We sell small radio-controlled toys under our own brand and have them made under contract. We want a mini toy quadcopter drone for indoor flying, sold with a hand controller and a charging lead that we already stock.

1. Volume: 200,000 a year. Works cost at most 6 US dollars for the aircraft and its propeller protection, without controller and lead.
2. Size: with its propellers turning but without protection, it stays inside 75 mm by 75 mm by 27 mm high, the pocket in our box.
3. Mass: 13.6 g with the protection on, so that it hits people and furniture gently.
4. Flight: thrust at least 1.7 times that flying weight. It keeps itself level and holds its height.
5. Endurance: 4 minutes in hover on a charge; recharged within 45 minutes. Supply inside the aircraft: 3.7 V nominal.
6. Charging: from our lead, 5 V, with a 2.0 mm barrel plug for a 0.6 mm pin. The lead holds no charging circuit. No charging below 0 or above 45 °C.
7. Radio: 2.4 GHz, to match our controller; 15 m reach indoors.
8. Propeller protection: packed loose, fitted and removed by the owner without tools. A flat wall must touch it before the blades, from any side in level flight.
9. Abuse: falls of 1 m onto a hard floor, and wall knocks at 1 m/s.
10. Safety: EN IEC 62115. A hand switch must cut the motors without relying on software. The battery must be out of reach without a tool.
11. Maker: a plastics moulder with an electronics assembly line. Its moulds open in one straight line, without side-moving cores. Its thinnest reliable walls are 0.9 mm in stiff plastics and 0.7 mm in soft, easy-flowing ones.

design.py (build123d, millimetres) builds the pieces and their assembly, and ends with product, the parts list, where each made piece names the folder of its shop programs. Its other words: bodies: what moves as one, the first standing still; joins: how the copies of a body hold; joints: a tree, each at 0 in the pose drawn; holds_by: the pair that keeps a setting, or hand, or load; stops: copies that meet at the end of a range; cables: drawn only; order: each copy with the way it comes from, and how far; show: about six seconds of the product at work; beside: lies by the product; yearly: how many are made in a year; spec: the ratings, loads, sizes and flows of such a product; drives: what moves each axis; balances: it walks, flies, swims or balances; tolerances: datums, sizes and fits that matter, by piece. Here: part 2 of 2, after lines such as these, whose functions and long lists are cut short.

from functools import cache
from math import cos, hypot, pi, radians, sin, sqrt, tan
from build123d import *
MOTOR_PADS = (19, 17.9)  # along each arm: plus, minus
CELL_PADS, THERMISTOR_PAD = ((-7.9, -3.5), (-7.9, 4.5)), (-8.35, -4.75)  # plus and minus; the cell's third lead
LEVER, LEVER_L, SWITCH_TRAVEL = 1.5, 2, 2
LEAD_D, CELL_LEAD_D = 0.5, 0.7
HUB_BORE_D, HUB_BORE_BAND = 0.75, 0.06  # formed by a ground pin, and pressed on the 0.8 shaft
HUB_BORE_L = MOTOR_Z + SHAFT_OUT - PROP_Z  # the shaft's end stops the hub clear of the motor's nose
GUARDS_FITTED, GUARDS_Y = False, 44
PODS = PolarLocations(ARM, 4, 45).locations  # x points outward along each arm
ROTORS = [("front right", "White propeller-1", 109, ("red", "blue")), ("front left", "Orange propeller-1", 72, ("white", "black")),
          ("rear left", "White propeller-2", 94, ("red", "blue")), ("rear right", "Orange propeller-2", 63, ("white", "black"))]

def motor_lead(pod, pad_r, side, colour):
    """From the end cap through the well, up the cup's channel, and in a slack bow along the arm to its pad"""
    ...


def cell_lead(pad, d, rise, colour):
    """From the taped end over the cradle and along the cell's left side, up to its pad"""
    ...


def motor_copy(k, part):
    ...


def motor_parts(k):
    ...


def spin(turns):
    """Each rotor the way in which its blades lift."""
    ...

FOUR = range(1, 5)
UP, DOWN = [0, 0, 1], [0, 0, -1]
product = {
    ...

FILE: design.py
    "joins": [["Belly-1", "Canopy-1", "snap"], ["Switch body-1", "Flight board-1", "solder"], ["Charging jack-1", "Flight board-1", "solder"], ["Aerial-1", "Flight board-1", "solder"],
              ["Foam pad-1", "Flight board-1", "glue"], ["Cell-1", "Foam pad-1", "glue"], ["Insulating tape-1", "Cell-1", "glue"],
              *([motor_copy(k, "can"), "Canopy-1", "press"] for k in FOUR), *([prop, motor_copy(k, "shaft"), "press"] for k, (_, prop, *_) in zip(FOUR, ROTORS)),
              *([f"Guard-{k}", "Canopy-1", "snap"] for k in FOUR if GUARDS_FITTED)],
    "beside": [f"Guard-{k}" for k in FOUR if not GUARDS_FITTED],
    "stops": [{"joint": "power", "at": end, "between": ["Switch lever-1", "Switch body-1"]} for end in (0, SWITCH_TRAVEL)],
    # Estimated: with its guards it hovers at 28000 rpm and 0.15 mN m; full throttle gives 40000 rpm and 2.0 times the weight in thrust.
    "drives": [{"joint": f"{name} rotor", "by": [motor_copy(k, "magnet"), motor_copy(k, "winding")], "rated": 0.00015, "peak": 0.0003, "speed": 40000 * 6}
               for k, (name, *_) in zip(FOUR, ROTORS)],
    "balances": True,
    # The propellers hold by their bores alone: the widest bore of the band is still tight on the shaft.
    "tolerances": {name: {"features": [{"at": [0, 0, HUB_BORE_L / 2], "d": HUB_BORE_D, "size": [-HUB_BORE_BAND / 2, HUB_BORE_BAND / 2]}]} for name in ("Orange propeller", "White propeller")},
    # Electrics
    #   BAT: the cell, 3.7 V, 100 mAh, 3 A steady and 6 A in bursts, by its red and black leads to BT1; its protection board opens on a short circuit.
    #   VBUS: 5 V, 0.21 A from a USB lead in the jack J2, to the charger U6 and its lamp D15, which is lit until the cell is full.
    #   Charging: 0.2 A, the cell's rated 2 C, in about half an hour; the cell's thermistor (yellow lead, BT1.3) stops U6 below 0 and above 45 C, switch on or off.
    #   VM: BAT through the P-MOSFET Q5, 2.4 A at full throttle; it feeds the motors, the lamps and the regulator.
    #   +3V0: from VM by the regulator U4, 30 mA, for the processor U1, gyroscope and accelerometer U2, radio U3 and barometer U5.
    #   Motors 1 to 4: 0.6 A each and 1.8 A stalled, by two leads to the pads M1 to M4, switched by the low-side MOSFETs Q1 to Q4 (5 A) with freewheel diodes; no brakes or encoders.
    #   Peaks: the cell's own 0.25 ohm keeps four motors that start together to 5.2 A, and one blocked beside three at full throttle to 3.4 A.
    #   All current returns through the shunt R15, which U1 reads: it holds the throttle to 3 A, and stops the motors within 0.2 s if a propeller is blocked.
    #   Stop: the slider SW1 turns Q5 off, which cuts all four drives.
    #   The firmware, the hand controller and the USB lead are not part of this design
    "cables": [*(motor_lead(pod, *lead) for pod, (*_, colours) in zip(PODS, ROTORS) for lead in zip(MOTOR_PADS, (1, -1), colours)),
               cell_lead(CELL_PADS[1], CELL_LEAD_D, 0, "black"), cell_lead(CELL_PADS[0], CELL_LEAD_D, 0.75, "red"), cell_lead(THERMISTOR_PAD, LEAD_D, 1.4, "yellow")],
    # The canopy lies on its back, and each motor goes in with its leads toward the arm. The cell's leads are soldered before the board goes in;
    # the motors' leads are then laid along the cans and soldered from the board's open underside, which keeps them in line with the belly's funnels.
    "order": [{"put": ["Canopy-1"]},
              *({"put": motor_parts(k), "from": DOWN, "travel": 20} for k in FOUR),
              {"group": "battery", "steps": [{"put": ["Cell-1"]}, {"put": ["Insulating tape-1"], "from": [0, -1, 0], "travel": 6}]},
              {"group": "electronics", "steps": [{"put": ["Flight board-1"]},
                                                 {"put": ["Charging jack-1"], "from": UP, "travel": 8},
                                                 {"put": ["Aerial-1"], "from": UP, "travel": 8},
                                                 {"put": ["Switch body-1", "Switch lever-1"], "from": DOWN, "travel": 8},
                                                 {"put": ["Foam pad-1"], "from": DOWN, "travel": 8},
                                                 {"put": ["@battery"], "from": DOWN, "travel": 12}]},
              {"put": ["@electronics"], "from": DOWN, "travel": 20},
              {"put": ["Belly-1"], "from": DOWN, "travel": 20},
              {"put": [f"Screw-{k}" for k in FOUR], "from": DOWN, "travel": 20},
              {"put": [f"Guard-{k}" for k in FOUR], "from": UP, "travel": 12},  # laid by it, to be packed
              {"put": [prop for _, prop, *_ in ROTORS], "from": UP, "travel": 12}],
    "show": [{"move": {"power": SWITCH_TRAVEL}, "seconds": 0.6}, {"light": True, "seconds": 0.4},
             {"move": spin((1, 1, 1, 1)), "seconds": 1},  # armed
             {"move": spin((6, 6, 6, 6)), "seconds": 2, "steady": True},  # climb
             {"move": spin((8, 8, 10, 10)), "seconds": 1, "steady": True},  # forward: the rear pair runs faster
             {"move": spin((12, 10, 14, 12)), "seconds": 1, "steady": True}],  # yaw: one diagonal runs faster
    "spec": {"grams": 13.6, "volts": 3.7},
}
